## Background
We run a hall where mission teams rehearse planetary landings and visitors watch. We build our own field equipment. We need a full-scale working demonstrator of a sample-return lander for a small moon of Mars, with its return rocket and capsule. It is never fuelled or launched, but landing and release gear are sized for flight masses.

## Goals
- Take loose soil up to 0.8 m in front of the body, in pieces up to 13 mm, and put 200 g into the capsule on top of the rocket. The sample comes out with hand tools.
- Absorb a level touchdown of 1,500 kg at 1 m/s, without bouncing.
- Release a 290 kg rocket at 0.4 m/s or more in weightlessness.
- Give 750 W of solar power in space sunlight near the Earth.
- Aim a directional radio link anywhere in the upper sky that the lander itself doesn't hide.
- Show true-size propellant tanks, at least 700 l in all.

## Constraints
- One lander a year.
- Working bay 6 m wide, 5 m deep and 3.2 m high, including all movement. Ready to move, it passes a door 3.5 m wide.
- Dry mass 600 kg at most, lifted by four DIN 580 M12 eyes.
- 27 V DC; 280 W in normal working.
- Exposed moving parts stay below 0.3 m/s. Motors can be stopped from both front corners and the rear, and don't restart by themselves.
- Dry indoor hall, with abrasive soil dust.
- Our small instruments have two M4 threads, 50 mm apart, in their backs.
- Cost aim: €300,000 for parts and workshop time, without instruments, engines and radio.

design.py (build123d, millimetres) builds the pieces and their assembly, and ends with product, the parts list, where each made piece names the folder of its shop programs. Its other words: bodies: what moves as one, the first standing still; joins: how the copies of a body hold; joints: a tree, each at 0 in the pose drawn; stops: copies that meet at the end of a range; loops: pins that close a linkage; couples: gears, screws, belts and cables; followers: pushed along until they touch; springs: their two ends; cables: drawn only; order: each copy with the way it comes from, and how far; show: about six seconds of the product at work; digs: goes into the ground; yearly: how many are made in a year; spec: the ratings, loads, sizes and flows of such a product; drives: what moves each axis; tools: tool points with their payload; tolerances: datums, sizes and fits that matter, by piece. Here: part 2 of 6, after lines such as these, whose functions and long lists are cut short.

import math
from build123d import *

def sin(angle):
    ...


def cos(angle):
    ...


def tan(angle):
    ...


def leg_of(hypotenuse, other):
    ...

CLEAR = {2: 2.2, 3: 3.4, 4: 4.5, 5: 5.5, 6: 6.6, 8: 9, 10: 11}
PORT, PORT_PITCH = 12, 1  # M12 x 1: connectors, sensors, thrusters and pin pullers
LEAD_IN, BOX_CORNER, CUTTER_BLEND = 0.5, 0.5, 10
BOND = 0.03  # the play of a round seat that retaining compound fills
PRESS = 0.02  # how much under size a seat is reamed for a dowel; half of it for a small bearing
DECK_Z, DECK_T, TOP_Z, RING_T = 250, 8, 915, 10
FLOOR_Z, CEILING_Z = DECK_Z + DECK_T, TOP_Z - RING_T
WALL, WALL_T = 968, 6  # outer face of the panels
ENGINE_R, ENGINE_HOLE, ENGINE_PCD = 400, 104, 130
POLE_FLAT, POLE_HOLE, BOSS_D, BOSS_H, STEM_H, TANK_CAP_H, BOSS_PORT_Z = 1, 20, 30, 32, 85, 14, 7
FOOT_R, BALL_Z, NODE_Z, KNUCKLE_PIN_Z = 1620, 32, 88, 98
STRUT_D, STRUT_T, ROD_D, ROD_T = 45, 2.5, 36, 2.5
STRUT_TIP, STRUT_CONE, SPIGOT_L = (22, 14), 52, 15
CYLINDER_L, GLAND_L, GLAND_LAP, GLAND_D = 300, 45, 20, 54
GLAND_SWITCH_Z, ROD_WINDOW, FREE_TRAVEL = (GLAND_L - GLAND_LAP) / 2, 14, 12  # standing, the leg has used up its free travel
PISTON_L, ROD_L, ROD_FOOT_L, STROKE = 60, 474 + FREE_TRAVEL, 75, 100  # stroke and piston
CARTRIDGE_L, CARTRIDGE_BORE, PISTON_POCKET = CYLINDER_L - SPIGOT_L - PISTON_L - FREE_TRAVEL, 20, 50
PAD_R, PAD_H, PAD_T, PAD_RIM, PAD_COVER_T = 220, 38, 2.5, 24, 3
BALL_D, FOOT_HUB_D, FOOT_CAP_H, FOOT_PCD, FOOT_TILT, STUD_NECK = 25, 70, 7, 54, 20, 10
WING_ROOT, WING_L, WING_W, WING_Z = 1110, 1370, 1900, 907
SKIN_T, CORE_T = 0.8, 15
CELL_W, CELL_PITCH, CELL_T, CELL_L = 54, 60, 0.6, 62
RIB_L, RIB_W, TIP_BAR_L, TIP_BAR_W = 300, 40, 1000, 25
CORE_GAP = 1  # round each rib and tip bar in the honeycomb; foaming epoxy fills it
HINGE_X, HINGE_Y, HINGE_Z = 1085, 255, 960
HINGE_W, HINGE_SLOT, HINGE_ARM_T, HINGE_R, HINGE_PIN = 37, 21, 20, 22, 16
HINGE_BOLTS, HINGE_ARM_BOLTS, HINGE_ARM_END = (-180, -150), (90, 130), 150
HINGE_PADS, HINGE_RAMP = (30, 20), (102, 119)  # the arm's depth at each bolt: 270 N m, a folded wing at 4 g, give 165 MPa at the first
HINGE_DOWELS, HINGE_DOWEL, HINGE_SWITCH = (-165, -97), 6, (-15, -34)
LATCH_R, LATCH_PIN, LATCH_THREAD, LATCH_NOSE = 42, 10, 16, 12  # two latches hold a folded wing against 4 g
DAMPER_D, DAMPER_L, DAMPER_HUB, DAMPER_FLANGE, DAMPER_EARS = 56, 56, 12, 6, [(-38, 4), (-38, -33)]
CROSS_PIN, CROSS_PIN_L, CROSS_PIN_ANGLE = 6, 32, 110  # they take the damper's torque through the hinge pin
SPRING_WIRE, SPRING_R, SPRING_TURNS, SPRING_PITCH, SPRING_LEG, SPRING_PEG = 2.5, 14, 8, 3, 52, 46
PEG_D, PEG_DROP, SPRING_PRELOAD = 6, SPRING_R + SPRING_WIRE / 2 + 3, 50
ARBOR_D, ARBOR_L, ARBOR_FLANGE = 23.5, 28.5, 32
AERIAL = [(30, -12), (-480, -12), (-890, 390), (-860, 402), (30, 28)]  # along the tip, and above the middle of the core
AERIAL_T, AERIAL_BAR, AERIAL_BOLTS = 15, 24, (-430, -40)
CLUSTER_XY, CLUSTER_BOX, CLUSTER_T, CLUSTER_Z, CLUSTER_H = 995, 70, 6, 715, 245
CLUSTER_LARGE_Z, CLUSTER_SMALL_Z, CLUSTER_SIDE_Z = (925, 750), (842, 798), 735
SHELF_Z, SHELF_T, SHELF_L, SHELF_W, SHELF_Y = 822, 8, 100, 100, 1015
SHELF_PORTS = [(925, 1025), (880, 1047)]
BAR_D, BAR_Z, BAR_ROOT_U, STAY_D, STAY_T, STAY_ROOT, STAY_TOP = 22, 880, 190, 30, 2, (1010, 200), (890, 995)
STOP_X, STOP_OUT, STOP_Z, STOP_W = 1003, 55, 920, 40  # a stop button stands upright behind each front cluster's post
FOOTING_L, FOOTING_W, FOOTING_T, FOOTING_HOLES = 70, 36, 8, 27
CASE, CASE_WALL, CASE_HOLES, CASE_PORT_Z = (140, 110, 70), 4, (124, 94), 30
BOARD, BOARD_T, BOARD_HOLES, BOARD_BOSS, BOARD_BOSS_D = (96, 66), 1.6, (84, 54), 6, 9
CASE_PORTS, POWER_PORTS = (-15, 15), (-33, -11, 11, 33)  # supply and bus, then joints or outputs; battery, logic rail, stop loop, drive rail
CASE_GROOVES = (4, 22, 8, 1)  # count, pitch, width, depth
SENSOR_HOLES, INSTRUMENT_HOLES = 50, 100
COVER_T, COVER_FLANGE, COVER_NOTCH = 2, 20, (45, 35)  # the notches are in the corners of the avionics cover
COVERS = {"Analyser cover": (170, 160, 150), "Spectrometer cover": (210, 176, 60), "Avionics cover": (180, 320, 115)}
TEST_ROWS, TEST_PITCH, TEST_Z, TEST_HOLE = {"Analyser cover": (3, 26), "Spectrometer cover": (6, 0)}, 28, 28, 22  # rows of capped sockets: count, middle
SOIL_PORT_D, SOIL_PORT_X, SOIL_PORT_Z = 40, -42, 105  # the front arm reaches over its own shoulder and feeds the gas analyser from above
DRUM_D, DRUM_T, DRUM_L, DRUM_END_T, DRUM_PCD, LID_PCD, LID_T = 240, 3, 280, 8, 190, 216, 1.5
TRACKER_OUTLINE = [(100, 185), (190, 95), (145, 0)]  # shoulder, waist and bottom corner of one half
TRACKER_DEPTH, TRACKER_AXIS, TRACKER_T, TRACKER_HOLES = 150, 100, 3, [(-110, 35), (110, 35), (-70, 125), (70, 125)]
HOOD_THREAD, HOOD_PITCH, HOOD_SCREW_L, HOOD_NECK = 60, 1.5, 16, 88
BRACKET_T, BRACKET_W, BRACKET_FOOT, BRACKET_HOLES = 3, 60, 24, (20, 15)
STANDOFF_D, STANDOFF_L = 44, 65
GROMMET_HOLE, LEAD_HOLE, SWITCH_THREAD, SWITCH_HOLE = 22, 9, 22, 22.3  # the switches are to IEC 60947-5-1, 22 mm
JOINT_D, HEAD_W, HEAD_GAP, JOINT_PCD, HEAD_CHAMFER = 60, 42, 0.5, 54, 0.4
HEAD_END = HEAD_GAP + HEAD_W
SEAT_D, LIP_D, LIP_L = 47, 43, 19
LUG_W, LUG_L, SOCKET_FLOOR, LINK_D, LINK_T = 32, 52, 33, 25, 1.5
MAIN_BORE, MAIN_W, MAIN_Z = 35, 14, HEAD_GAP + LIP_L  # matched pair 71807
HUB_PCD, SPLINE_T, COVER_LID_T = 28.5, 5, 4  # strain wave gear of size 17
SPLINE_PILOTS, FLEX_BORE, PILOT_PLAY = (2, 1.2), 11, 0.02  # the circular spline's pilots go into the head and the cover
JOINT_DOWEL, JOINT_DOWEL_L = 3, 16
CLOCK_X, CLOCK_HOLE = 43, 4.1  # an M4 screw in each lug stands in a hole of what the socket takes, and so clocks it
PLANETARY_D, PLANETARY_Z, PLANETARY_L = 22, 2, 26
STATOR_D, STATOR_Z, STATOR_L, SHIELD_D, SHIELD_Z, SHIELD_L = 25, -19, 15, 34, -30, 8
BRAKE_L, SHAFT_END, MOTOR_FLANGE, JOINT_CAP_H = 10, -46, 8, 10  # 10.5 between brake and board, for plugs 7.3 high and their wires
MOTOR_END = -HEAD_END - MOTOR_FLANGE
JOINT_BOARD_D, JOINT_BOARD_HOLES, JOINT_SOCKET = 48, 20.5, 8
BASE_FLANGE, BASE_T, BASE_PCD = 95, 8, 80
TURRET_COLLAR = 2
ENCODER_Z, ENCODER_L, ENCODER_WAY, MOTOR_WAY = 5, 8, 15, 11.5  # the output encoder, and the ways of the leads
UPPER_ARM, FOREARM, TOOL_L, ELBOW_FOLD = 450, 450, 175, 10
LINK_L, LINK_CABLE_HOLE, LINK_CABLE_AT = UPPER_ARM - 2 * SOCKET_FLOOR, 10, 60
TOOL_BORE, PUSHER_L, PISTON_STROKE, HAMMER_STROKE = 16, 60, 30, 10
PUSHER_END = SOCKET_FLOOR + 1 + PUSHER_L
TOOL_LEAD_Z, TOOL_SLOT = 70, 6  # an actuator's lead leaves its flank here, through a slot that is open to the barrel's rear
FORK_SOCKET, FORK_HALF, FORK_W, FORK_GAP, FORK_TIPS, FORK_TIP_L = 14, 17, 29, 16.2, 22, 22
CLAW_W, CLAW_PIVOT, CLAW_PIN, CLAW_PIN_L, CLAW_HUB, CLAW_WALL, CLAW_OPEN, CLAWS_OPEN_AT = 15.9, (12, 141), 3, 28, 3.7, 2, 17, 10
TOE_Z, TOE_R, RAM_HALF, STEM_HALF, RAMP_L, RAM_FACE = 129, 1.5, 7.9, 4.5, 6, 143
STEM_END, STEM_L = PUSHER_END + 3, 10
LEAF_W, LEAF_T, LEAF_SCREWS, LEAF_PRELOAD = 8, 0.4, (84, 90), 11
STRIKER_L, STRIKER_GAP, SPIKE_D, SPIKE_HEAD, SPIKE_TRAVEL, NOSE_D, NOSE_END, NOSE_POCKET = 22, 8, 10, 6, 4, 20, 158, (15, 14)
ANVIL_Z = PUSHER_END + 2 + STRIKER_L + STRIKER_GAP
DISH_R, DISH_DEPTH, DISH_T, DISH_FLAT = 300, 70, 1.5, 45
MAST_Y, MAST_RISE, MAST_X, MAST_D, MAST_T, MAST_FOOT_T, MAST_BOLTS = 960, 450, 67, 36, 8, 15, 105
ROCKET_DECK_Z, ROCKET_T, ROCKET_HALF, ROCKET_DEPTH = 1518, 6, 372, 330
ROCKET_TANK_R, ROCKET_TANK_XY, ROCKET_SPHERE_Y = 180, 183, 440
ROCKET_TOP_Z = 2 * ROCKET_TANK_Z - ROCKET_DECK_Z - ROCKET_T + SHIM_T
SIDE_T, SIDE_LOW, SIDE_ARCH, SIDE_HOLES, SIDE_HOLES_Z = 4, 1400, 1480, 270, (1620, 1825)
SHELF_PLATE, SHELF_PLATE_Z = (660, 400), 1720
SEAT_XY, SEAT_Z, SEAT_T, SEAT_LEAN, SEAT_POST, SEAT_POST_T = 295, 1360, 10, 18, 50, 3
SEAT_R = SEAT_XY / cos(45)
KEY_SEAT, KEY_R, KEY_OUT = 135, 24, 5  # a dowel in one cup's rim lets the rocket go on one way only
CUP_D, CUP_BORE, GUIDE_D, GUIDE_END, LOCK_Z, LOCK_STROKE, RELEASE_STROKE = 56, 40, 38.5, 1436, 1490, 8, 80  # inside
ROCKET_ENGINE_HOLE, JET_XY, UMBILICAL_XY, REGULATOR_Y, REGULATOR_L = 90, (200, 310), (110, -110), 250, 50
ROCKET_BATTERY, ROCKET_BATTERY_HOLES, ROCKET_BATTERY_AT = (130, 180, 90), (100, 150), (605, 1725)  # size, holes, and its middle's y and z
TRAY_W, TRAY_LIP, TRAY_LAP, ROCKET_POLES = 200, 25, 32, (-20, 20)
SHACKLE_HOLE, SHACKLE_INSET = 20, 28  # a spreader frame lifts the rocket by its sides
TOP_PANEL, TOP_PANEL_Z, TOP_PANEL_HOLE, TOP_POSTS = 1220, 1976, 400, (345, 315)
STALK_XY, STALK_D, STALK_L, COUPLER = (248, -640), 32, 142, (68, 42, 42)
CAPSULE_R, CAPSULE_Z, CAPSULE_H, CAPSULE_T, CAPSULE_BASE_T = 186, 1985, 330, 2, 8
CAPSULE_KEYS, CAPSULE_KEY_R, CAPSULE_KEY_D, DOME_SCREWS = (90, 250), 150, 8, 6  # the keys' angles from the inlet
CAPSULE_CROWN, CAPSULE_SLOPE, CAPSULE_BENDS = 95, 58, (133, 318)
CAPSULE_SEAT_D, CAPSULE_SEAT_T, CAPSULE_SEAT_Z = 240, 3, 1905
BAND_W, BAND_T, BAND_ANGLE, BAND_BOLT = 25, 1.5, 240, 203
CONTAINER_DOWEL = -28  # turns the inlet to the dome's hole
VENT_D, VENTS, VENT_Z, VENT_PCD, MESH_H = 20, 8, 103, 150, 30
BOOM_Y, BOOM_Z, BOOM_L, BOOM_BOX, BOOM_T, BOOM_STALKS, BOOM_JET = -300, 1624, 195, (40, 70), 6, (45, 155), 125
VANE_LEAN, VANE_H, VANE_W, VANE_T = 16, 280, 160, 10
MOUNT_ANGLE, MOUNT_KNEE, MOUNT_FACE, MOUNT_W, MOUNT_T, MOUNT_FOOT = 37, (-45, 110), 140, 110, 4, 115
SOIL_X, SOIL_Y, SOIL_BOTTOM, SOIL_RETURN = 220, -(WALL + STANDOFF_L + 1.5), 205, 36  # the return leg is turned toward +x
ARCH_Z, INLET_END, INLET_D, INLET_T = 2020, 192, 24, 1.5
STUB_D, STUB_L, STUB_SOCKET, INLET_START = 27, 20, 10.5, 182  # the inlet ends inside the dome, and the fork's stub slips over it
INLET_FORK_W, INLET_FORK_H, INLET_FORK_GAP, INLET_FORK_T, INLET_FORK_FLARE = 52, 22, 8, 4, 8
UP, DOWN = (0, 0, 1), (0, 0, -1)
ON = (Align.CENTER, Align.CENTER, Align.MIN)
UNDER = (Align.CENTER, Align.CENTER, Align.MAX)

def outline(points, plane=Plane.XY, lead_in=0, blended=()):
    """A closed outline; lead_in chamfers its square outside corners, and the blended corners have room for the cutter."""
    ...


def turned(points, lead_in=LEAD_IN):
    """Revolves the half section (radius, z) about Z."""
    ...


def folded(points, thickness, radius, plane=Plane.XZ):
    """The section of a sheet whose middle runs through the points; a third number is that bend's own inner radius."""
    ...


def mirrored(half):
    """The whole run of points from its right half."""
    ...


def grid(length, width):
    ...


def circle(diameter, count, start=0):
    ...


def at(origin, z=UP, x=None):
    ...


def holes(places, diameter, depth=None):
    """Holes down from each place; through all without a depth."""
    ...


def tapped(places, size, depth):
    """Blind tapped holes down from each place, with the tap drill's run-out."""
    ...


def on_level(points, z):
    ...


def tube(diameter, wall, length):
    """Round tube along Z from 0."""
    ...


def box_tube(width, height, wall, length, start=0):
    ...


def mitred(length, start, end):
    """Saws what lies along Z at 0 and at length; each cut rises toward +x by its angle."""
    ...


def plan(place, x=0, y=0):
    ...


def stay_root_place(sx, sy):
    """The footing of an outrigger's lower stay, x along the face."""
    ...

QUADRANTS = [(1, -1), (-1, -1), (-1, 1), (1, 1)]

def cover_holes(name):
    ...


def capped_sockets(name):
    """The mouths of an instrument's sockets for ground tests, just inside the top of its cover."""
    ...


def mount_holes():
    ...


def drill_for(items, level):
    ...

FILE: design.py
def make_pad_cover():
    with BuildPart() as cover:
        tube(2 * (PAD_R - PAD_T) - 0.4, PAD_R - PAD_T - FOOT_HUB_D / 2 - 0.4, PAD_COVER_T)
    return cover.part


BALL_SEAT = BALL_D / 2 + 0.04


def make_foot_hub():
    """The lower half of the ball's seat, drawn about the ball."""
    sole, relief = PAD_T - BALL_Z, 7
    with BuildPart() as hub:
        turned([(relief, sole - 2), (POLE_HOLE / 2 - 0.1, sole - 2), (POLE_HOLE / 2 - 0.1, sole), (FOOT_HUB_D / 2, sole), (FOOT_HUB_D / 2, 0), (BALL_SEAT, 0),
                (relief, -leg_of(BALL_SEAT, relief), -BALL_SEAT)])
        tapped(circle(FOOT_PCD, 4, 45), 4, 11)
    return hub.part


def make_foot_cap():
    """The stud's neck meets the rim of its mouth at the pad's greatest tilt."""
    top = FOOT_CAP_H + 5
    mouth = round(top * tan(FOOT_TILT) + STUD_NECK / 2 / cos(FOOT_TILT), 1)
    with BuildPart() as cap:
        turned([(BALL_SEAT, 0), (FOOT_HUB_D / 2, 0), (FOOT_HUB_D / 2, FOOT_CAP_H - 2), (FOOT_HUB_D / 2 - 2, FOOT_CAP_H), (19, FOOT_CAP_H), (14, top), (mouth, top),
                (mouth, leg_of(BALL_SEAT, mouth)), (BALL_SEAT, 0, -BALL_SEAT)], 0)
        holes(circle(FOOT_PCD, 4, 45), CLEAR[4])
    return cap.part


def gland_screws(diameter, z):
    return [Rot(0, 0, 60 + 120 * k) * at((diameter / 2, 0, z), (1, 0, 0)) for k in range(3)]


def make_strut_cylinder():
    """Its open end lies at z = 0; the tips of the gland's screws stand in the holes."""
    with BuildPart() as cylinder:
        tube(STRUT_D, STRUT_T, CYLINDER_L)
        holes(gland_screws(STRUT_D, GLAND_LAP / 2), 4.2, STRUT_D / 4)
    return cylinder.part


def make_strut_rod():
    """In flight the contact switch looks into the window; half of the free travel covers it."""
    with BuildPart() as rod:
        tube(ROD_D, ROD_T, ROD_L)
        holes([at((ROD_D / 2, 0, GLAND_SWITCH_Z), (1, 0, 0))], ROD_WINDOW, ROD_D / 2)
    return rod.part


def make_gland():
    """Guides the rod and stops the piston, and comes off to change the cartridge; z = 0 is the cylinder's end."""
    bore, socket, end = ROD_D / 2 + 0.15, STRUT_D / 2 + 0.1, GLAND_L - GLAND_LAP
    with BuildPart() as gland:
        turned([(bore, 0), (socket, 0), (socket, -GLAND_LAP), (GLAND_D / 2, -GLAND_LAP), (GLAND_D / 2, end), (bore, end)])
        holes([at((GLAND_D / 2, 0, GLAND_SWITCH_Z), (1, 0, 0))], PORT, 12)
        holes(gland_screws(GLAND_D, -GLAND_LAP / 2), 4, 12)
    return gland.part


def make_piston():
    r, spigot = STRUT_D / 2 - STRUT_T - 0.15, ROD_D / 2 - ROD_T - 0.1
    with BuildPart() as piston:
        turned([(CARTRIDGE_BORE / 2, -PISTON_L), (r, -PISTON_L), (r, 0), (spigot, 0), (spigot, 2 * SPIGOT_L), (6, 2 * SPIGOT_L), (6, PISTON_POCKET - PISTON_L),
                (CARTRIDGE_BORE / 2, PISTON_POCKET - PISTON_L)])
    return piston.part


def make_stop_collar():
    with BuildPart() as collar:
        turned([(ROD_D / 2 + 0.1, 0), (22, 0), (22, 20), (ROD_D / 2 + 0.1, 20)])
    return collar.part


def make_rod_foot():
    spigot = ROD_D / 2 - ROD_T - 0.1
    with BuildPart() as foot:
        turned([(0, -SPIGOT_L), (spigot, -SPIGOT_L), (spigot, 0), (20, 0), (20, 50), (11, ROD_FOOT_L), (0, ROD_FOOT_L)])
        tapped([(0, 0, ROD_FOOT_L)], 12, 24)
    return foot.part


# Wings and top panel


def wing_outline(inserts=False):
    """x from the root outward."""
    with BuildSketch() as sketch:
        with Locations((WING_L / 2, 0)):
            RectangleRounded(WING_L, WING_W, 5)
        if inserts:
            with Locations((RIB_L / 2, -HINGE_Y), (RIB_L / 2, HINGE_Y)):
                Rectangle(RIB_L + 2 * CORE_GAP, RIB_W + 2 * CORE_GAP, mode=Mode.SUBTRACT)
            with Locations((WING_L - TIP_BAR_W / 2, 0)):
                Rectangle(TIP_BAR_W + 2 * CORE_GAP, TIP_BAR_L + 2 * CORE_GAP, mode=Mode.SUBTRACT)
    return sketch.sketch


RIB_BOLTS = [HINGE_X + x - WING_ROOT for x in HINGE_ARM_BOLTS]


def make_wing_skin():
    with BuildPart() as skin:
        extrude(wing_outline(), SKIN_T)
        holes([(x, side * HINGE_Y) for x in RIB_BOLTS for side in (-1, 1)], CLEAR[8])
    return skin.part


def make_wing_core():
    with BuildPart() as core:
        extrude(wing_outline(inserts=True), CORE_T)
    return core.part


def make_wing_rib():
    with BuildPart() as rib:
        Box(RIB_L, RIB_W, CORE_T, align=(Align.MIN, Align.CENTER, Align.MIN))
        holes([(x, 0) for x in RIB_BOLTS], 8)
    return rib.part


def make_tip_bar():
    with BuildPart() as bar:
        Box(TIP_BAR_W, TIP_BAR_L, CORE_T, align=(Align.MAX, Align.CENTER, Align.CENTER))
        tapped([at((0, y, 0), (1, 0, 0)) for y in AERIAL_BOLTS], 6, 13)
    return bar.part


def make_cell_string(length):
    """Solar cells in a row along Y, on their backing film."""
    count = round(length / CELL_L)
    with BuildPart() as string:
        Box(CELL_W, length, CELL_T, align=ON)
        with Locations((0, 0, CELL_T)), GridLocations(0, length / count, 1, count - 1):
            Box(CELL_W, 1.5, CELL_T / 2, align=UNDER, mode=Mode.SUBTRACT)
    return string.part


def make_wing_aerial():  # one plate for the three bars
    low, corner, apex = AERIAL[0][1] + AERIAL_BAR, AERIAL[1][0] + 10, AERIAL[2]
    with BuildPart() as aerial:
        with BuildSketch():
            add(outline(AERIAL))
            fillet(vertices(), 5)
            add(outline([(-20, low + 8), (corner - 6, low + 8), (apex[0] + 115, apex[1] - 78)]), mode=Mode.SUBTRACT)
        extrude(amount=AERIAL_T)
        holes([(y, 0) for y in AERIAL_BOLTS], CLEAR[6])
    return aerial.part


def on_cheek(x, z, side=1):
    """On the outside of a hinge bracket's cheek."""
    return at((x, side * HINGE_W / 2, z), (0, side, 0), (1, 0, 0))


def latch_hole(fold=0):
    """Where the latch's pin meets the hinge arm, with the wing folded so far."""
    return LATCH_R * cos(fold), -LATCH_R * sin(fold)


def make_hinge_bracket():
    """Drawn about its pin, which lies along Y. The back of the slot stops the wing level and upright; one cheek has a nose for the latch."""
    sole, tail, r = TOP_Z - HINGE_Z, HINGE_BOLTS[0] - 15, HINGE_R
    low, high = [(LATCH_R + LATCH_NOSE * cos(a), LATCH_NOSE * sin(a)) for a in (-30, 75)]
    with BuildPart() as bracket:
        side = [(tail, sole), (r + 4, sole), low, (*high, LATCH_NOSE), (4, r), (-r - 3, r), (-110, sole + 24), (tail, sole + 24)]
        extrude(outline(side, Plane.XZ, blended=[side[6]]), HINGE_W / 2, both=True)
        with Locations((-r, 0, 0)):
            Box(4 * r, HINGE_SLOT, 120, align=(Align.MIN, Align.CENTER, Align.CENTER), mode=Mode.SUBTRACT)
        with Locations((r + 4, 0, 0)):
            Box(2 * r, HINGE_W, 120, align=(Align.MIN, Align.MAX, Align.CENTER), mode=Mode.SUBTRACT)
        holes([on_cheek(0, 0)], HINGE_PIN + 2)
        holes([on_cheek(-SPRING_PEG, -PEG_DROP)], PEG_D - PRESS)
        holes([on_cheek(*latch_hole())], LATCH_THREAD, HINGE_W / 2)
        holes([on_cheek(*HINGE_SWITCH)], PORT, HINGE_W / 2)
        tapped([on_cheek(*ear) for ear in DAMPER_EARS], 6, 12)
        tapped([at((x, 0, sole), DOWN) for x in HINGE_BOLTS], 8, 15)
        holes([at((x, 0, sole), DOWN) for x in HINGE_DOWELS], HINGE_DOWEL - PRESS)
    return bracket.part


CROSS_HOLE = Rot(0, 0, CROSS_PIN_ANGLE) * at((0, 0, 0), (1, 0, 0))


def make_hinge_arm():
    """Drawn about the pin, in the plane of the plate: y is up."""
    sole, r = WING_Z - HINGE_Z, HINGE_R
    root, tip = [sole + pad for pad in HINGE_PADS]
    with BuildPart() as arm:
        side = [(-r, sole), (HINGE_ARM_END, sole), (HINGE_ARM_END, tip), (HINGE_RAMP[1], tip), (HINGE_RAMP[0], root), (77, root), (56, 6), (36, r), (4, r), (0, r - 2),
                (2 - r, 0, r - 2), (-r, -22)]
        extrude(outline(side, blended=[side[3], side[5]]), HINGE_ARM_T / 2, both=True)
        holes([(0, 0)], HINGE_PIN)
        holes([CROSS_HOLE * Pos(0, 0, r)], CROSS_PIN, r + CROSS_PIN_L / 2 + 2)
        holes([(SPRING_PEG, -PEG_DROP)], PEG_D - PRESS)
        holes([latch_hole(0), latch_hole(90)], LATCH_PIN + 0.2)
        for x, pad in zip(HINGE_ARM_BOLTS, HINGE_PADS):
            holes([at((x, sole + pad, 0), (0, 1, 0))], CLEAR[8], pad)
    return arm.part


DAMPER_PIN_Z = -HINGE_W / 2 - DAMPER_L - DAMPER_HUB / 2


HINGE_JOURNAL, HINGE_PIN_ENDS = HINGE_PIN - 0.02, (DAMPER_PIN_Z - DAMPER_HUB, HINGE_W / 2 + ARBOR_L + 4)


def make_hinge_pin(stock=0):
    """In the axes of the hinge arm: the damper lies toward -z, the spring toward +z. stock: left for grinding."""
    r, (start, end) = HINGE_JOURNAL / 2 + stock, HINGE_PIN_ENDS
    with BuildPart() as pin:
        turned([(0, start), (r, start), (r, end), (0, end)], 1 + stock)
        holes([Pos(0, 0, z) * CROSS_HOLE for z in (0, DAMPER_PIN_Z)], CROSS_PIN)
    return pin.part


def make_hinge_spring():
    """A torsion spring about Z; the first leg comes in from -x, the second leaves toward +x."""
    wire, length = SPRING_WIRE / 2, SPRING_TURNS * SPRING_PITCH
    with BuildPart() as spring:
        with Locations((0, 0, -wire - 0.1)):
            tube(2 * (SPRING_R + wire + 0.1), SPRING_WIRE + 0.2, length + SPRING_WIRE + 0.2)
        with Locations(at((0, -SPRING_R, 0), (-1, 0, 0)), at((0, -SPRING_R, length), (1, 0, 0))):
            Cylinder(wire, SPRING_LEG, align=ON)
    return spring.part


def make_spring_arbor():
    """Carries the spring's coils on the hinge pin."""
    bore = (HINGE_PIN + BOND) / 2
    with BuildPart() as arbor:
        turned([(bore, 0), (ARBOR_D / 2, 0), (ARBOR_D / 2, ARBOR_L), (ARBOR_FLANGE / 2, ARBOR_L), (ARBOR_FLANGE / 2, ARBOR_L + 3), (bore, ARBOR_L + 3)])
    return arbor.part


def make_top_sheet(thickness):
    with BuildPart() as sheet:
        with BuildSketch():
            RectangleRounded(TOP_PANEL, TOP_PANEL, 5)
            Circle(TOP_PANEL_HOLE / 2, mode=Mode.SUBTRACT)
            RectangleRounded(2 * BAND_BOLT + 26, BAND_W + 6, 3, rotation=BAND_ANGLE, mode=Mode.SUBTRACT)  # for the band's feet
            with Locations(Rot(0, 0, SOIL_HEADING) * Pos(INLET_END, 0)):
                RectangleRounded(2 * (INLET_FORK_GAP + INLET_FORK_T + 7), INLET_FORK_W + 6, 3, mode=Mode.SUBTRACT)  # for the inlet's fork
        extrude(amount=thickness)
    return sheet.part


def make_panel_post():
    with BuildPart() as post:
        height = TOP_PANEL_Z - ROCKET_TOP_Z - ROCKET_T
        turned([(3, 0), (10, 0), (10, height - 4), (25, height - 4), (25, height), (3, height)], 0.4)
    return post.part


# Outriggers


def bar_ends():
    """An upper bar of the outrigger in the first quadrant, in plan."""
    n = WALL + FOOTING_T
    return ((n - BAR_ROOT_U) * cos(45), (n + BAR_ROOT_U) * cos(45)), (CLUSTER_XY - CLUSTER_BOX / 2, CLUSTER_XY)


def outrigger_bar_cut():
    """Length and the two mitres."""
    (x0, y0), (x1, y1) = bar_ends()
    heading = math.degrees(math.atan2(y1 - y0, x1 - x0))
    return math.hypot(x1 - x0, y1 - y0), heading - 45, heading


def outrigger_stay_cut():
    run, rise = math.dist(plan(stay_root_place(1, 1)), STAY_TOP), SHELF_Z - FLOOR_Z - FOOTING_T
    lean = math.degrees(math.atan2(run, rise))
    return math.hypot(run, rise), lean, lean


def make_mitred_tube(diameter, length, start, end):
    with BuildPart() as piece:
        with Locations((0, 0, -2 * diameter)):
            tube(diameter, STAY_T, length + 4 * diameter)
        mitred(length, start, end)
    return piece.part


def make_footing():
    with BuildPart() as footing:
        with BuildSketch():
            RectangleRounded(FOOTING_L, FOOTING_W, 6)
        extrude(amount=FOOTING_T)
        holes(circle(2 * FOOTING_HOLES, 2), 5)
        holes([(0, 0)], 9)  # vents the tube
    return footing.part


def make_cluster_post():
    """The thrusters point along +x; either y face takes the side thruster, and the other the feed."""
    half = CLUSTER_BOX / 2
    with BuildPart() as post:
        box_tube(CLUSTER_BOX, CLUSTER_BOX, CLUSTER_T, CLUSTER_H)
        holes([at((half, 0, z - CLUSTER_Z), (1, 0, 0)) for z in CLUSTER_LARGE_Z + CLUSTER_SMALL_Z], PORT, CLUSTER_T)
        holes([at((0, side * half, CLUSTER_SIDE_Z - CLUSTER_Z), (0, side, 0)) for side in (-1, 1)], PORT, CLUSTER_T)
    return post.part


SHELF_X = CLUSTER_XY - CLUSTER_BOX / 2 - SHELF_L / 2


def make_cluster_shelf():
    with BuildPart() as shelf:
        with BuildSketch():
            RectangleRounded(SHELF_L, SHELF_W, 5)
        extrude(amount=SHELF_T / 2, both=True)
        holes([(x - SHELF_X, y - SHELF_Y) for x, y in SHELF_PORTS], PORT)
    return shelf.part


def make_stop_bracket():
    """Its top lies at z = 0, and its end, toward -y, is welded to a cluster's post."""
    r = STOP_W / 2
    with BuildPart() as bracket:
        extrude(outline([(-r, -STOP_OUT), (r, -STOP_OUT), (r, 0), (0, r, r), (-r, 0, r)]), WALL_T, dir=DOWN)
        holes([(0, 0)], SWITCH_HOLE)
    return bracket.part


def stop_place(sx):
    return Pos(sx * STOP_X, CLUSTER_BOX / 2 - CLUSTER_XY + STOP_OUT, STOP_Z)


# Instruments


def make_case(ports=CASE_PORTS):
    """Open toward its panel, at z = 0; the board stands on four bosses in its floor."""
    length, width, height = CASE
    floor = height - CASE_WALL
    with BuildPart() as case:
        with BuildSketch():
            RectangleRounded(length, width, 4)
        extrude(amount=height)
        with BuildSketch():
            RectangleRounded(length - 2 * CASE_WALL, width - 2 * CASE_WALL, 25)
        extrude(amount=floor, mode=Mode.SUBTRACT)
        with Locations(*on_level(grid(*BOARD_HOLES), floor)):
            Cylinder(BOARD_BOSS_D / 2, BOARD_BOSS, align=UNDER)
        count, pitch, groove, deep = CASE_GROOVES
        with Locations((0, 0, height)), GridLocations(0, pitch, 1, count):
            Box(length, groove, deep, align=UNDER, mode=Mode.SUBTRACT)
        tapped([at((x, y, 0), DOWN) for x, y in grid(*CASE_HOLES)], 4, 10)
        tapped([at((x, y, floor - BOARD_BOSS), DOWN) for x, y in grid(*BOARD_HOLES)], 3, 5.5)
        holes([at((x, width / 2, CASE_PORT_Z), (0, 1, 0)) for x in ports], PORT, CASE_WALL)
    return case.part


def make_case_board():
    with BuildPart() as board:
        with BuildSketch():
            RectangleRounded(*BOARD, 3)
        extrude(amount=BOARD_T)
        holes(grid(*BOARD_HOLES), 3.2)
    return board.part


def make_cover(name):
    """A folded box with open corners, on two flanges."""
    width, height, depth = COVERS[name]
    t, bend = COVER_T, 2 * COVER_T
    x, y, z = (width - t) / 2, (height - t) / 2, depth - t / 2
    with BuildPart() as cover:
        extrude(folded(mirrored([(x, z), (x, 0.5)]), t, t), height / 2 - bend - 1, both=True)
        if name == "Avionics cover":
            with Locations(*grid(width, height)):
                Box(4 * t, 2 * COVER_NOTCH[0], COVER_NOTCH[1], align=ON, mode=Mode.SUBTRACT)
        extrude(folded(mirrored([(y, z), (y, t / 2), (height / 2 + COVER_FLANGE, t / 2)]), t, t, Plane.YZ), width / 2 - bend - 1, both=True)
        holes(on_level(cover_holes(name), t), CLEAR[4], t)
        if name == "Analyser cover":
            holes([at((SOIL_PORT_X, height / 2, SOIL_PORT_Z), (0, 1, 0))], SOIL_PORT_D, t)
        if name in TEST_ROWS:
            holes([socket * Pos(0, 0, t + 0.5) for socket in capped_sockets(name)], TEST_HOLE, t)
    return cover.part


def make_drum_back():
    with BuildPart() as back:
        Cylinder(DRUM_D / 2 + 3, DRUM_END_T, align=ON)
        holes(circle(DRUM_PCD, 4, 45), 4)
        holes(circle(INSTRUMENT_HOLES, 2), CLEAR[6])
        holes([(0, 0)], LEAD_HOLE)
    return back.part


def make_drum_rim():
    with BuildPart() as rim:
        tube(DRUM_D + 6, 24, DRUM_END_T)
        holes(circle(LID_PCD, 4, 45), 3)
    return rim.part


def make_red_lid():
    """Spun with a slight crown; it comes off before flight."""
    t, crown = LID_T, 9
    with BuildPart() as lid:
        revolve(folded([(0, crown), (40, crown, 300), (LID_PCD / 2 - 12, t / 2, 20), (DRUM_D / 2 - 4, t / 2)], t, t), Axis.Z)
        holes(circle(LID_PCD, 4, 45), CLEAR[3])
    return lid.part


def tracker_shoulder(side):
    """On the outside of the housing's shoulder."""
    (x0, y0), (x1, y1) = TRACKER_OUTLINE[:2]
    return at((side * (x0 + x1) / 2, (y0 + y1) / 2, TRACKER_AXIS), (side, 1, 0)) * Pos(0, 0, TRACKER_T / 2)


def make_tracker_band():
    with BuildPart() as band:
        extrude(folded(mirrored(TRACKER_OUTLINE[::-1]), TRACKER_T, 6, Plane.XY.offset(WALL_T)), TRACKER_DEPTH, dir=UP)
        holes([tracker_shoulder(side) for side in (-1, 1)], HOOD_THREAD + 0.5, TRACKER_T)
    return band.part


def make_tracker_cheek():
    with BuildPart() as cheek:
        with BuildSketch():
            add(outline(mirrored([(45, 150), (100, 191), (195, 96), (148, -4)])))
            fillet(vertices(), 10)
        extrude(amount=WALL_T)
        holes(TRACKER_HOLES, 4)
    return cheek.part


def make_hood(mouth, length):
    """A star tracker's baffle; its thread draws the camera against the bracket."""
    neck, thread, bore = HOOD_NECK / 2, HOOD_THREAD / 2, HOOD_THREAD / 2 - 5
    with BuildPart() as hood:
        turned([(bore, -HOOD_SCREW_L), (thread, -HOOD_SCREW_L), (thread, -4), (thread - 1.2, -4), (thread - 1.2, 0), (neck, 0), (neck, 16), (mouth / 2, length - 14),
                (mouth / 2, length),
                (mouth / 2 - 3, length), (mouth / 2 - 3, length - 13), (neck - 3, 17), (bore, 6)])
    return hood.part

def make_standoff():
    with BuildPart() as standoff:
        turned([(0, 0), (STANDOFF_D / 2, 0), (STANDOFF_D / 2, STANDOFF_L), (0, STANDOFF_L)], 1)
        tapped([(0, 0, STANDOFF_L), at((0, 0, 0), DOWN)], 4, 11)
    return standoff.part


# Servo joint


def head_bore():
    """The half section that every head shares, from its inner face at z = 0."""
    return [(LIP_D / 2, 0), (LIP_D / 2, LIP_L), (SEAT_D / 2, LIP_L), (SEAT_D / 2, HEAD_W)]


JOINT_BOLTS, JOINT_DOWELS, HUB_BOLTS = circle(JOINT_PCD, 4, 45), circle(JOINT_PCD, 2, 90), circle(HUB_PCD, 8)


def make_joint_head():
    """Its lug takes a link's tube along +x."""
    with BuildPart() as head:
        with BuildSketch():
            Circle(JOINT_D / 2)
            Rectangle(LUG_L, LUG_W, align=(Align.MIN, Align.CENTER))
            fillet(vertices().filter_by(lambda v: 0 < v.X < LUG_L - 1), 10)
            fillet(vertices().group_by(Axis.X)[-1], 3)
        extrude(amount=HEAD_W)
        holes([(0, 0, HEAD_W)], LIP_D, HEAD_W)
        holes([(0, 0, HEAD_W)], SEAT_D, HEAD_W - LIP_L)
        holes([at((LUG_L, 0, HEAD_W / 2), (1, 0, 0))], LINK_D + 0.1, LUG_L - SOCKET_FLOOR)
        mouths = edges().filter_by(GeomType.CIRCLE).filter_by(lambda e: e.is_closed and (e.arc_center.Z in (0, HEAD_W) or abs(e.arc_center.X - LUG_L) < 0.01))
        chamfer(mouths, HEAD_CHAMFER)
        tapped(on_level(JOINT_BOLTS, HEAD_W), 3, 9)
        holes(on_level(JOINT_DOWELS, HEAD_W), JOINT_DOWEL + 0.1, 9)
        holes([(CLOCK_X, 0, HEAD_W)], 4, HEAD_W / 2)
    return head.part


def make_base_head():
    """The fixed head of a first axis, with its mounting flange."""
    with BuildPart() as head:
        turned([*head_bore(), (BASE_FLANGE / 2, HEAD_W), (BASE_FLANGE / 2, HEAD_W - BASE_T), (JOINT_D / 2, HEAD_W - BASE_T), (JOINT_D / 2, 0)], 0.4)
        tapped(on_level(JOINT_BOLTS, HEAD_W), 3, 9)
        holes(on_level(JOINT_DOWELS, HEAD_W), JOINT_DOWEL + 0.1, 9)
        holes(on_level(circle(BASE_PCD, 6), HEAD_W), 5, BASE_T)
    return head.part


def make_turret_head():
    with BuildPart() as head:
        turned([*head_bore(), (JOINT_D / 2, HEAD_W), (JOINT_D / 2, 0)], 0.4)
        tapped(on_level(JOINT_BOLTS, HEAD_W), 3, 9)
        holes(on_level(JOINT_DOWELS, HEAD_W), JOINT_DOWEL + 0.1, 9)
    return head.part


HUB_END, ROTOR_SEAT = MAIN_Z + MAIN_W, 13 - PRESS / 2  # the seat of a bearing 624


def make_motor_housing():
    """Holds brake, motor and planetary stage; the main bearings sit on its nose."""
    flange, pilot, nose = JOINT_D / 2, SEAT_D / 2 - 0.02, HUB_END - 0.2
    outside = [(flange, MOTOR_END), (flange, -HEAD_END), (pilot, -HEAD_END), (pilot, -MAIN_Z - 0.5), (19, -MAIN_Z - 0.5), (19, MAIN_Z), (MAIN_BORE / 2, MAIN_Z),
               (MAIN_BORE / 2, nose)]
    inside = [(PLANETARY_D / 2, nose), (PLANETARY_D / 2, PLANETARY_Z), (ROTOR_SEAT / 2, PLANETARY_Z), (ROTOR_SEAT / 2, STATOR_Z + STATOR_L),
              (STATOR_D / 2, STATOR_Z + STATOR_L),
              (STATOR_D / 2, SHIELD_Z + SHIELD_L), (SHIELD_D / 2, SHIELD_Z + SHIELD_L), (SHIELD_D / 2, MOTOR_END)]
    with BuildPart() as housing:
        turned(outside + inside, 0.4)
        holes(on_level(JOINT_BOLTS, -HEAD_END), CLEAR[3], MOTOR_FLANGE)
        holes(on_level(JOINT_DOWELS, -HEAD_END), JOINT_DOWEL - PRESS, MOTOR_FLANGE)
        tapped(on_level(HUB_BOLTS, nose), 3, 8)
        tapped([at((x, y, MOTOR_END), DOWN) for x, y in circle(2 * JOINT_BOARD_HOLES, 2)], 2, 5.5)
        holes([at((0, ENCODER_WAY, SHIELD_Z + SHIELD_L), DOWN)], 3, ENCODER_Z + 4 - SHIELD_Z - SHIELD_L)  # the output encoder's lead
        holes([at((0, 19, ENCODER_Z + 3), (0, 1, 0))], 5.5, 5.5)
    return housing.part


SHIELD_LEADS, SLEEVING_D = [(0, ENCODER_WAY - 0.2), (0, -MOTOR_WAY)], 2.4  # encoder and motor leads: their crimped ends are threaded through, and then take their plugs


def make_bearing_shield():
    """Pressed into the motor housing; holds the rear bearing 624 and the brake."""
    r = SHIELD_D / 2 + 0.01
    with BuildPart() as shield:
        turned([(5.5, 0), (r, 0), (r, SHIELD_L), (ROTOR_SEAT / 2, SHIELD_L), (ROTOR_SEAT / 2, SHIELD_L - 6), (5.5, SHIELD_L - 6)], 0.3)
        holes(SHIELD_LEADS, SLEEVING_D)
    return shield.part


REAR_BEARING_Z, FRONT_BEARING_Z = SHIELD_Z + SHIELD_L - 6, PLANETARY_Z - 5
ROTOR_JOURNAL, ROTOR_JOURNALS = 4, [(SHAFT_END, REAR_BEARING_Z + 5), (FRONT_BEARING_Z, 11)]  # for bearings 624


def make_rotor_shaft(stock=0):
    """stock: left on the journals for grinding."""
    (rear, low), (high, front), r = *ROTOR_JOURNALS, ROTOR_JOURNAL / 2 + stock
    with BuildPart() as shaft:
        turned([(0, rear), (r, rear), (r, low), (3, low), (3, high), (r, high), (r, front), (0, front)], 0.3 + stock)
    return shaft.part


def make_bearing_spacer():
    length = HEAD_END - SPLINE_PILOTS[0] - HUB_END
    with BuildPart() as spacer:
        turned([(22, 0), (SEAT_D / 2 - 0.05, 0), (SEAT_D / 2 - 0.05, length), (22, length)], 0.3)
    return spacer.part


def make_centring_ring():
    """Sits in the motor housing's nose, on the planetary stage, and centres the flexspline by its bore; z = 0 is the flexspline's back."""
    r, pilot, back = (PLANETARY_D - PILOT_PLAY) / 2, (FLEX_BORE - PILOT_PLAY) / 2, PLANETARY_Z + PLANETARY_L - HUB_END
    with BuildPart() as ring:
        turned([(3.5, back), (r, back), (r, -0.2), (pilot, -0.2), (pilot, 3), (3.5, 3)], 0.3)
    return ring.part


def make_gear_cover(turret=False):
    """Closes the gear; on a first axis its spigot carries the next joint."""
    t, collar = COVER_LID_T, COVER_LID_T + TURRET_COLLAR
    top = collar + LUG_L - SOCKET_FLOOR - 1
    spigot = [(18, t), (18, collar), (LINK_D / 2, collar), (LINK_D / 2, top), (0, top)] if turret else [(0, t)]
    with BuildPart() as cover:
        turned([(0, 1.5), (SEAT_D / 2, 1.5), (SEAT_D / 2, 0), (JOINT_D / 2, 0), (JOINT_D / 2, t), *spigot], HEAD_CHAMFER)
        holes(JOINT_BOLTS, CLEAR[3])
        holes(JOINT_DOWELS, JOINT_DOWEL - PRESS)
        if turret:
            holes([at((-LINK_D / 2, 0, collar + LUG_L - CLOCK_X), (-1, 0, 0))], CLOCK_HOLE, 5)
    return cover.part


def make_joint_cap():
    """Covers the driver board; open at z = 0."""
    room, r, lid = JOINT_BOARD_D / 2 + 0.4, JOINT_D / 2, JOINT_CAP_H - 1.5
    with BuildPart() as cap:
        turned([(room, 0), (r, 0), (r, JOINT_CAP_H), (JOINT_SOCKET / 2, JOINT_CAP_H), (JOINT_SOCKET / 2, lid), (room, lid)], 0.3)
        holes(JOINT_BOLTS, CLEAR[3])
    return cap.part


def make_joint_board():
    with BuildPart() as board:
        Cylinder(JOINT_BOARD_D / 2, BOARD_T, align=ON)
        holes(circle(2 * JOINT_BOARD_HOLES, 2), CLEAR[2])
    return board.part


# Arms and dish


def make_link_tube():
    """The cable runs inside, between the two holes."""
    with BuildPart() as link:
        tube(LINK_D, LINK_T, LINK_L)
        holes([at((LINK_D / 2, 0, z), (1, 0, 0)) for z in (LINK_CABLE_AT, LINK_L - LINK_CABLE_AT)], LINK_CABLE_HOLE, LINK_D / 2)
        holes([at((0, 0, z), (1, 0, 0)) for z in (CLOCK_X - SOCKET_FLOOR, LINK_L + SOCKET_FLOOR - CLOCK_X)], CLOCK_HOLE)
    return link.part


def make_link_collar():
    with BuildPart() as collar:
        turned([(LINK_D / 2 + 0.05, -20), (17, -20), (17, 20), (LINK_D / 2 + 0.05, 20)], 1)
    return collar.part


def lead_slot(plane=Plane.XY):
    """Along y, from behind the barrel to the lead."""
    with BuildSketch(plane) as slot:
        SlotCenterPoint((0, (SOCKET_FLOOR - TOOL_SLOT + TOOL_LEAD_Z) / 2), (0, TOOL_LEAD_Z), TOOL_SLOT)
    return slot.sketch


def cut_barrel():
    """The hole for the screw that holds a tool in the wrist, and the slot, toward -y, along which the actuator's lead slides in."""
    holes([at((LINK_D / 2, 0, CLOCK_X), (1, 0, 0))], CLOCK_HOLE, LINK_D / 2)
    extrude(lead_slot(Plane.XZ), LINK_D, dir=(0, -1, 0), mode=Mode.SUBTRACT)


def make_sampler_barrel():
    """z counts from the wrist's axis, as in all pieces of the tools."""
    with BuildPart() as barrel:
        with Locations((0, 0, SOCKET_FLOOR)):
            tube(LINK_D, (LINK_D - TOOL_BORE) / 2, PUSHER_END - SOCKET_FLOOR)
        cut_barrel()
    return barrel.part


def fork_slot(plane=Plane.XY):
    """Open toward +y."""
    with BuildSketch(plane) as slot:
        with Locations((0, PUSHER_END + 2)):
            RectangleRounded(FORK_GAP, TOOL_L - PUSHER_END + 20, 5.5, align=(Align.CENTER, Align.MIN))
    return slot.sketch


def fork_outline():
    return outline(mirrored([(2, TOOL_L), (11.5, TOOL_L - 7), (FORK_HALF, CLAW_PIVOT[1] + 5), (FORK_HALF, PUSHER_END - FORK_SOCKET)]), Plane.XZ)


def make_sampler_fork():
    """Its two pointed cheeks carry the claws' pins, and are the sides of the soil chamber; only their tips, which go into the soil, are thinned."""
    back, (x, z) = PUSHER_END - FORK_SOCKET, CLAW_PIVOT
    with BuildPart() as fork:
        extrude(fork_outline(), FORK_W / 2, both=True)
        with Locations(*[(0, side * (FORK_TIPS + FORK_W) / 2, TOOL_L - FORK_TIP_L) for side in (-1, 1)]):
            Box(3 * FORK_HALF, FORK_W, TOOL_L, align=ON, mode=Mode.SUBTRACT)
        extrude(fork_slot(Plane.YZ), FORK_HALF, both=True, mode=Mode.SUBTRACT)
        holes([at((0, 0, back), DOWN)], LINK_D + 0.1, FORK_SOCKET)
        holes([(0, 0, 0)], 5)
        holes([at((side * x, 0, z), (0, 1, 0)) for side in (-1, 1)], CLAW_PIN - PRESS)
        holes([at((side * FORK_HALF, 0, level), (side, 0, 0)) for side in (-1, 1) for level in LEAF_SCREWS], 2, FORK_HALF)
    return fork.part


def make_claw():
    """One of two, which meet edge to edge between the cheeks. Its toe rides on the piston: on the flank the claw is locked shut, on the stem it is open."""
    (x, z), toe = CLAW_PIVOT, RAM_HALF + TOE_R
    inside, back, heel = x - CLAW_HUB, x + CLAW_HUB, z - leg_of(CLAW_HUB, x - toe)
    side = [(toe, TOE_Z - TOE_R), (back, TOE_Z - TOE_R), (back, z + 2), (inside + CLAW_WALL, z + 14), (inside + CLAW_WALL, TOOL_L - 7.5), (0.6, TOOL_L), (0.1, TOOL_L),
            (0.1, TOOL_L - 0.5), (inside, TOOL_L - 10), (inside, z), (toe, heel, CLAW_HUB), (toe, TOE_Z + TOE_R, -4.2), (RAM_HALF, TOE_Z, TOE_R),
            (toe, TOE_Z - TOE_R, TOE_R)]
    with BuildPart() as claw:
        extrude(outline(side, Plane.XZ, blended=[side[3], side[8]]), CLAW_W / 2, both=True)
        holes([at((x, 0, z), (0, 1, 0))], CLAW_PIN + 0.1)
    return claw.part


LEAF_TIP = (CLAW_PIVOT[0] + CLAW_HUB + LEAF_T / 2, TOE_Z + 1)


def make_claw_spring():
    """Presses the claw's toe onto the piston, and so opens it."""
    r = FORK_HALF + LEAF_T / 2
    with BuildPart() as leaf:
        extrude(folded([(r, PUSHER_END - FORK_SOCKET), (r, PUSHER_END + 4), LEAF_TIP], LEAF_T, 2), LEAF_W / 2, both=True)
        holes([at((r + 1, 0, z), (1, 0, 0)) for z in LEAF_SCREWS], CLEAR[2], 2)
    return leaf.part


def make_soil_piston():
    """Its head fills the chamber, and the ramps behind the head shut the claws as it draws back."""
    flank = TOE_Z - 1
    side = mirrored([(RAM_HALF, RAM_FACE), (RAM_HALF, flank), (STEM_HALF, flank - RAMP_L), (STEM_HALF, STEM_END)])
    with BuildPart() as piston:
        extrude(outline(side, Plane.XZ, blended=[side[1], side[-2]]), CLAW_W / 2, both=True)
        with Locations(*[(0, hand * (STEM_HALF + CLAW_W / 2), STEM_END) for hand in (-1, 1)]):
            Box(CLAW_W, CLAW_W, STEM_L, align=ON, mode=Mode.SUBTRACT)
        tapped([at((0, 0, STEM_END), DOWN)], 4, 8)
    return piston.part


def make_penetrator_barrel():
    """The spike's head rests on the step of its bore."""
    with BuildPart() as barrel:
        turned([(TOOL_BORE / 2, SOCKET_FLOOR), (LINK_D / 2, SOCKET_FLOOR), (LINK_D / 2, NOSE_END), (NOSE_D / 2, NOSE_END), (NOSE_D / 2, ANVIL_Z), (TOOL_BORE / 2, ANVIL_Z)], 0.3)
        cut_barrel()
    return barrel.part


def make_striker():
    r, start = TOOL_BORE / 2 - 0.25, PUSHER_END + 2
    with BuildPart() as striker:
        turned([(0, start), (r, start), (r, start + STRIKER_L), (0, start + STRIKER_L)])
        tapped([at((0, 0, start), DOWN)], 4, 8)
    return striker.part


def make_spike():
    head, r, neck = NOSE_D / 2 - 0.25, SPIKE_D / 2 - 0.15, ANVIL_Z + SPIKE_HEAD
    with BuildPart() as spike:
        turned([(0, ANVIL_Z), (head, ANVIL_Z), (head, neck), (r + 1, neck), (r, neck + 1, -1), (r, TOOL_L - 12), (0.5, TOOL_L), (0, TOOL_L)])
    return spike.part


def make_spike_guide():
    """Holds the spike's spring, and stops its head."""
    r, start, pocket = NOSE_D / 2 - 0.05, ANVIL_Z + SPIKE_HEAD + SPIKE_TRAVEL, NOSE_POCKET[0] / 2
    with BuildPart() as guide:
        turned([(pocket, start), (r, start), (r, NOSE_END), (SPIKE_D / 2, NOSE_END), (SPIKE_D / 2, start + NOSE_POCKET[1]), (pocket, start + NOSE_POCKET[1])], 0.3)
    return guide.part


def make_mast_foot():
    with BuildPart() as foot:
        with BuildSketch():
            RectangleRounded(2 * MAST_BOLTS + 30, 70, 8)
        extrude(amount=MAST_FOOT_T)
        holes(circle(2 * MAST_BOLTS, 2), CLEAR[8])
        holes(circle(2 * MAST_X, 2), 16)  # vent the tubes
    return foot.part


def mast_cut():
    return MAST_RISE / cos(45), 45, 45


def make_mast_head():
    with BuildPart() as head:
        with BuildSketch():
            RectangleRounded(2 * MAST_X + 46, BASE_FLANGE + 10, 24)
        extrude(amount=MAST_T)
        holes([(0, 0)], JOINT_D + 0.4)
        holes(circle(BASE_PCD, 6), CLEAR[5])
    return head.part


DISH_BACK, FEED_SOCKET = 120, (-22, 0, 30)  # the bowl passes the mast at any azimuth and tilt
DISH_CURVE = (DISH_R**2 - DISH_FLAT**2 + DISH_DEPTH**2) / (2 * DISH_DEPTH)
DISH_PORT = Pos(0, 0, leg_of(DISH_CURVE, DISH_FLAT)) * Rot(0, 6, 0) * Pos(0, 0, DISH_T - DISH_CURVE)


def make_dish():
    """A shallow bowl that opens toward +z; the radio's cable, with its SMA plug, comes through the hole beside the feed."""
    t, r = DISH_T, DISH_CURVE
    with BuildPart() as dish:
        rim = Vector(DISH_R, DISH_DEPTH) + Vector(-DISH_R, leg_of(r, DISH_R)) * (t / r)
        turned([(4.5, 0), (DISH_FLAT, 0), (DISH_R, DISH_DEPTH, r), (rim.X, rim.Y), (DISH_FLAT, t, t - r), (4.5, t)], 0)
        holes([DISH_PORT], LINK_CABLE_HOLE, 2 * t)
    return dish.part


def make_dish_hub():
    """z counts from the tilt axis."""
    with BuildPart() as hub:
        turned([(0, SOCKET_FLOOR + 1), (LINK_D / 2, SOCKET_FLOOR + 1), (LINK_D / 2, LUG_L), (16, LUG_L), (16, DISH_BACK - 18), (DISH_FLAT - 5, DISH_BACK - 6),
                (DISH_FLAT - 5, DISH_BACK), (0, DISH_BACK)])
        tapped([(0, 0, DISH_BACK)], 8, 16)
        holes([at((-LINK_D / 2, 0, CLOCK_X), (-1, 0, 0))], CLOCK_HOLE, 5)
    return hub.part


# Return rocket


def rocket_tank_places():
    return [(sx * ROCKET_TANK_XY, sy * ROCKET_TANK_XY) for sx, sy in QUADRANTS] + circle(2 * ROCKET_SPHERE_Y, 2, 90)


def rocket_deck_outline():
    with BuildSketch() as sketch:
        Rectangle(2 * ROCKET_HALF, 2 * ROCKET_DEPTH)
        SlotCenterToCenter(2 * ROCKET_SPHERE_Y, 50, rotation=90)
    return sketch.sketch


def make_rocket_deck():
    with BuildPart() as deck:
        with BuildSketch():
            add(rocket_deck_outline())
            with PolarLocations(215, 4):
                RectangleRounded(170, 190, 30, mode=Mode.SUBTRACT)
        extrude(amount=ROCKET_T)
        holes([(0, 0)], ROCKET_ENGINE_HOLE)
        holes(circle(ENGINE_PCD, 4, 45), 6)
        holes(rocket_tank_places(), CLEAR[6])
        holes(circle(2 * SEAT_R, 4, 45), GUIDE_D + 0.4)
        holes([plan(Rot(0, 0, KEY_SEAT), SEAT_R + KEY_R)], JOINT_DOWEL + 1)
        holes([UMBILICAL_XY], PORT)
    return deck.part


def make_rocket_roof():
    with BuildPart() as roof:
        with BuildSketch():
            add(rocket_deck_outline())
            with Locations(*[(side * STALK_XY[0], (STALK_XY[1] - ROCKET_DEPTH) / 2 + 10) for side in (-1, 1)]):
                SlotCenterToCenter(-STALK_XY[1] - ROCKET_DEPTH + 20, 56, rotation=90)
        extrude(amount=ROCKET_T)
        holes([(0, 0)], CAPSULE_SEAT_D + 0.4)
        holes(rocket_tank_places() + grid(2 * TOP_POSTS[0], 2 * TOP_POSTS[1]) + [(side * STALK_XY[0], STALK_XY[1]) for side in (-1, 1)], CLEAR[6])
        holes(circle(2 * BAND_BOLT, 2, BAND_ANGLE), 4)
        holes(grid(2 * JET_XY[0], 2 * JET_XY[1]) + circle(2 * REGULATOR_Y, 2, 90), PORT)
        holes([plan(Rot(0, 0, SOIL_HEADING + angle), CAPSULE_KEY_R) for angle in CAPSULE_KEYS], CAPSULE_KEY_D)
    return roof.part


def make_rocket_side():
    """x along the side, y up from the floor; the arch clears a large tank."""
    d, top = ROCKET_DEPTH, ROCKET_TOP_Z + ROCKET_T
    with BuildPart() as side:
        extrude(outline([(-d, SIDE_LOW), (-220, SIDE_LOW), (220, SIDE_LOW, -(220**2 + (SIDE_ARCH - SIDE_LOW) ** 2) / (2 * (SIDE_ARCH - SIDE_LOW))), (d, SIDE_LOW),
                         (d, top), (-d, top)]), SIDE_T, dir=UP)
        holes([(x, z) for x in (-SIDE_HOLES, SIDE_HOLES) for z in SIDE_HOLES_Z], CLEAR[4])
        holes([(x * (d - SHACKLE_INSET), top - SHACKLE_INSET) for x in (-1, 1)], SHACKLE_HOLE)
    return side.part


def make_battery_tray():
    """A channel that is lapped onto the left side's rear edge, toward +x; the battery's middle lies at the origin, under z = 0."""
    t, end = BRACKET_T, ROCKET_BATTERY[0] / 2
    with BuildPart() as tray:
        section = folded(mirrored([((TRAY_W - t) / 2, t / 2), ((TRAY_W - t) / 2, TRAY_LIP)]), t, t, Plane.YZ.offset(-end))
        extrude(section, end + ROCKET_BATTERY_AT[0] - ROCKET_DEPTH + TRAY_LAP, dir=(1, 0, 0))
        holes(on_level(grid(*ROCKET_BATTERY_HOLES), t), CLEAR[4], t)
    return tray.part


# What the rocket's two equipment plates carry: piece, place along the plate, height, turn
ROCKET_PLATES = {
    "Right equipment plate": [("Avionics cover", -160, 1705, 0), ("Tracker mount", -15, 1665, 0), ("Black sensor", 190, 1730, 0)],
    "Left equipment plate": [("Grey case", 180, 1843, 90), ("Black sensor", 200, 1715, 180), ("Gold sensor", -120, 1720, 0)],
}


def make_equipment_plate(name):
    with BuildPart() as plate:
        with BuildSketch():
            RectangleRounded(*SHELF_PLATE, 8)
        extrude(amount=-WALL_T)
        holes([(x, z - SHELF_PLATE_Z) for x in (-SIDE_HOLES, SIDE_HOLES) for z in SIDE_HOLES_Z], CLEAR[4])
        drill_for(ROCKET_PLATES[name], SHELF_PLATE_Z)
    return plate.part


def mount_face():
    """On the outside of the tracker mount's slanted face."""
    x, z = MOUNT_KNEE
    return at((x + MOUNT_FACE / 2 * cos(MOUNT_ANGLE), 0, z + MOUNT_FACE / 2 * sin(MOUNT_ANGLE)), (-sin(MOUNT_ANGLE), 0, cos(MOUNT_ANGLE))) * Pos(0, 0, MOUNT_T / 2)


def make_tracker_mount():
    (x, z), t = MOUNT_KNEE, MOUNT_T
    with BuildPart() as mount:
        extrude(folded([(MOUNT_FOOT, t / 2), (x, t / 2), (x, z), (x + MOUNT_FACE * cos(MOUNT_ANGLE), z + MOUNT_FACE * sin(MOUNT_ANGLE))], t, t + 1), MOUNT_W / 2,
                both=True)
        holes([mount_face()], HOOD_THREAD + 0.5, t)
        holes(on_level(mount_holes(), t), CLEAR[4], t)
    return mount.part


def make_sensor_boom():
    """Along Z from the plate; its end leans with the vane, +x is up."""
    width, height = BOOM_BOX
    with BuildPart() as boom:
        box_tube(height, width, BOOM_T, BOOM_L + height)
        mitred(BOOM_L, 0, VANE_LEAN)
        holes([at((-height / 2, 0, z), (-1, 0, 0)) for z in BOOM_STALKS], 8, BOOM_T)
        holes([at((0, -width / 2, BOOM_JET), (0, -1, 0))], PORT, BOOM_T)
        holes([at((0, width / 2, BOOM_JET), (0, 1, 0))], LEAD_HOLE, BOOM_T)
    return boom.part


def make_vane():
    with BuildPart() as vane:
        with BuildSketch():
            RectangleRounded(VANE_H, VANE_W, 8)
        extrude(amount=VANE_T)
    return vane.part


def make_vane_web():
    """Stiffens the vane against the boom's top; x along the boom, back from the vane."""
    with BuildPart() as web:
        extrude(outline([(0, 0), (125, 0), (20, 170), (-170 * tan(VANE_LEAN), 170)]), WALL_T / 2, both=True)
    return web.part


def make_guide_pin():
    """Welded into the rocket's deck, whose top is z = 0; the lock pin goes into its cross hole."""
    top, r = ROCKET_DECK_Z + ROCKET_T, GUIDE_D / 2
    with BuildPart() as pin:
        turned([(0, GUIDE_END - top), (r, GUIDE_END - top), (r, 0), (CUP_D / 2 - 3, 0), (CUP_D / 2 - 3, 30), (0, 30)], 1)
        holes([at((0, 0, LOCK_Z + 0.5 - top), (1, 0, 0))], 8)
    return pin.part


# Four of 185 N give the fuelled rocket, 290 kg, 0.5 m/s.
PUSHER_SPRING = dict(wire=3.2, outer=37, active_coils=13.5, free_length=171, fitted_length=GUIDE_END - SEAT_Z - SEAT_T)


def make_coil_spring(sizes):
    with BuildPart() as spring:
        tube(sizes["outer"], sizes["wire"], sizes["fitted_length"])
    return spring.part


def make_stalk():
    with BuildPart() as stalk:
        turned([(0, 0), (STALK_D / 2, 0), (STALK_D / 2, STALK_L), (0, STALK_L)], 1)
        tapped([at((0, 0, 0), DOWN)], 6, 12)
        tapped([(0, 0, STALK_L)], 8, 14)
    return stalk.part


STALK_STUD, STALK_FOOT = 10, (11, 36)


def make_stalk_tip(disc=True):
    """Screws in with its M8 stud."""
    head = [(8, 120), (23, 120), (23, 143), (0, 143)] if disc else [(8, 55), (4, 62), (4, 86), (0, 86)]
    with BuildPart() as tip:
        stud = [(0, -STALK_STUD), (4 - LEAD_IN, -STALK_STUD), (4, LEAD_IN - STALK_STUD), (4, -2.5), (3.1, -2.5), (3.1, 0)]
        turned([*stud, (STALK_FOOT[0], 0), STALK_FOOT, (8, STALK_FOOT[1]), *head], 0)
    return tip.part


def capsule_profile(offset):
    """The corners of the capsule's outline, moved outward by offset."""
    half = CAPSULE_SLOPE / 2
    crown = (CAPSULE_CROWN + offset * tan(half), CAPSULE_H + offset)
    side = CAPSULE_R + offset
    return crown, (side, crown[1] - (side - crown[0]) * tan(CAPSULE_SLOPE))


SOIL_HEADING = math.degrees(math.atan2(SOIL_Y, SOIL_X))


def dome_screws(radius):
    """Round the capsule's rim; the first lies under the inlet."""
    return [at((x, y, CAPSULE_BASE_T / 2), (x, y, 0)) for x, y in circle(2 * radius, DOME_SCREWS)]


def make_capsule_dome():
    """The soil inlet lies toward +x."""
    t = CAPSULE_T
    crown, waist = capsule_profile(-t / 2)
    with BuildPart() as dome:
        revolve(folded([(5, crown[1]), (*crown, CAPSULE_BENDS[0]), (*waist, CAPSULE_BENDS[1]), (waist[0], 0)], t, t), Axis.Z)
        holes([at((CAPSULE_R + 1, 0, ARCH_Z - CAPSULE_Z), (1, 0, 0))], STUB_D + 0.1, 10)
        holes(dome_screws(CAPSULE_R + 1), CLEAR[3], 10)
    return dome.part


def make_capsule_base():
    """A hole and a slot take the two keys."""
    r, (first, second) = CAPSULE_R - CAPSULE_T - 0.1, [Rot(0, 0, angle) * Pos(CAPSULE_KEY_R, 0) for angle in CAPSULE_KEYS]
    with BuildPart() as base:
        with BuildSketch():
            Circle(r)
            with Locations(second):
                SlotCenterToCenter(2, CAPSULE_KEY_D, mode=Mode.SUBTRACT)
        extrude(amount=CAPSULE_BASE_T)
        holes([first], CAPSULE_KEY_D)
        holes([(0, 0)], CLEAR[6])
        holes([(CONTAINER_DOWEL, 0)], JOINT_DOWEL - PRESS)
        holes(circle(VENT_PCD, VENTS), VENT_D)  # let out the gas that brings the soil
        tapped(dome_screws(r), 3, 8)
    return base.part


def make_capsule_key():
    """Welded into the rocket's roof, whose top is z = 0; its pin keeps the capsule's inlet in line with the arch."""
    r, top = CAPSULE_KEY_D / 2 - 0.15, CAPSULE_Z - ROCKET_TOP_Z - ROCKET_T - 0.5
    with BuildPart() as key:
        turned([(0, -5), (r, -5), (r, 0), (8, 0), (8, top), (r, top), (r, top + 6), (r - 1.5, top + 8), (0, top + 8)])
    return key.part
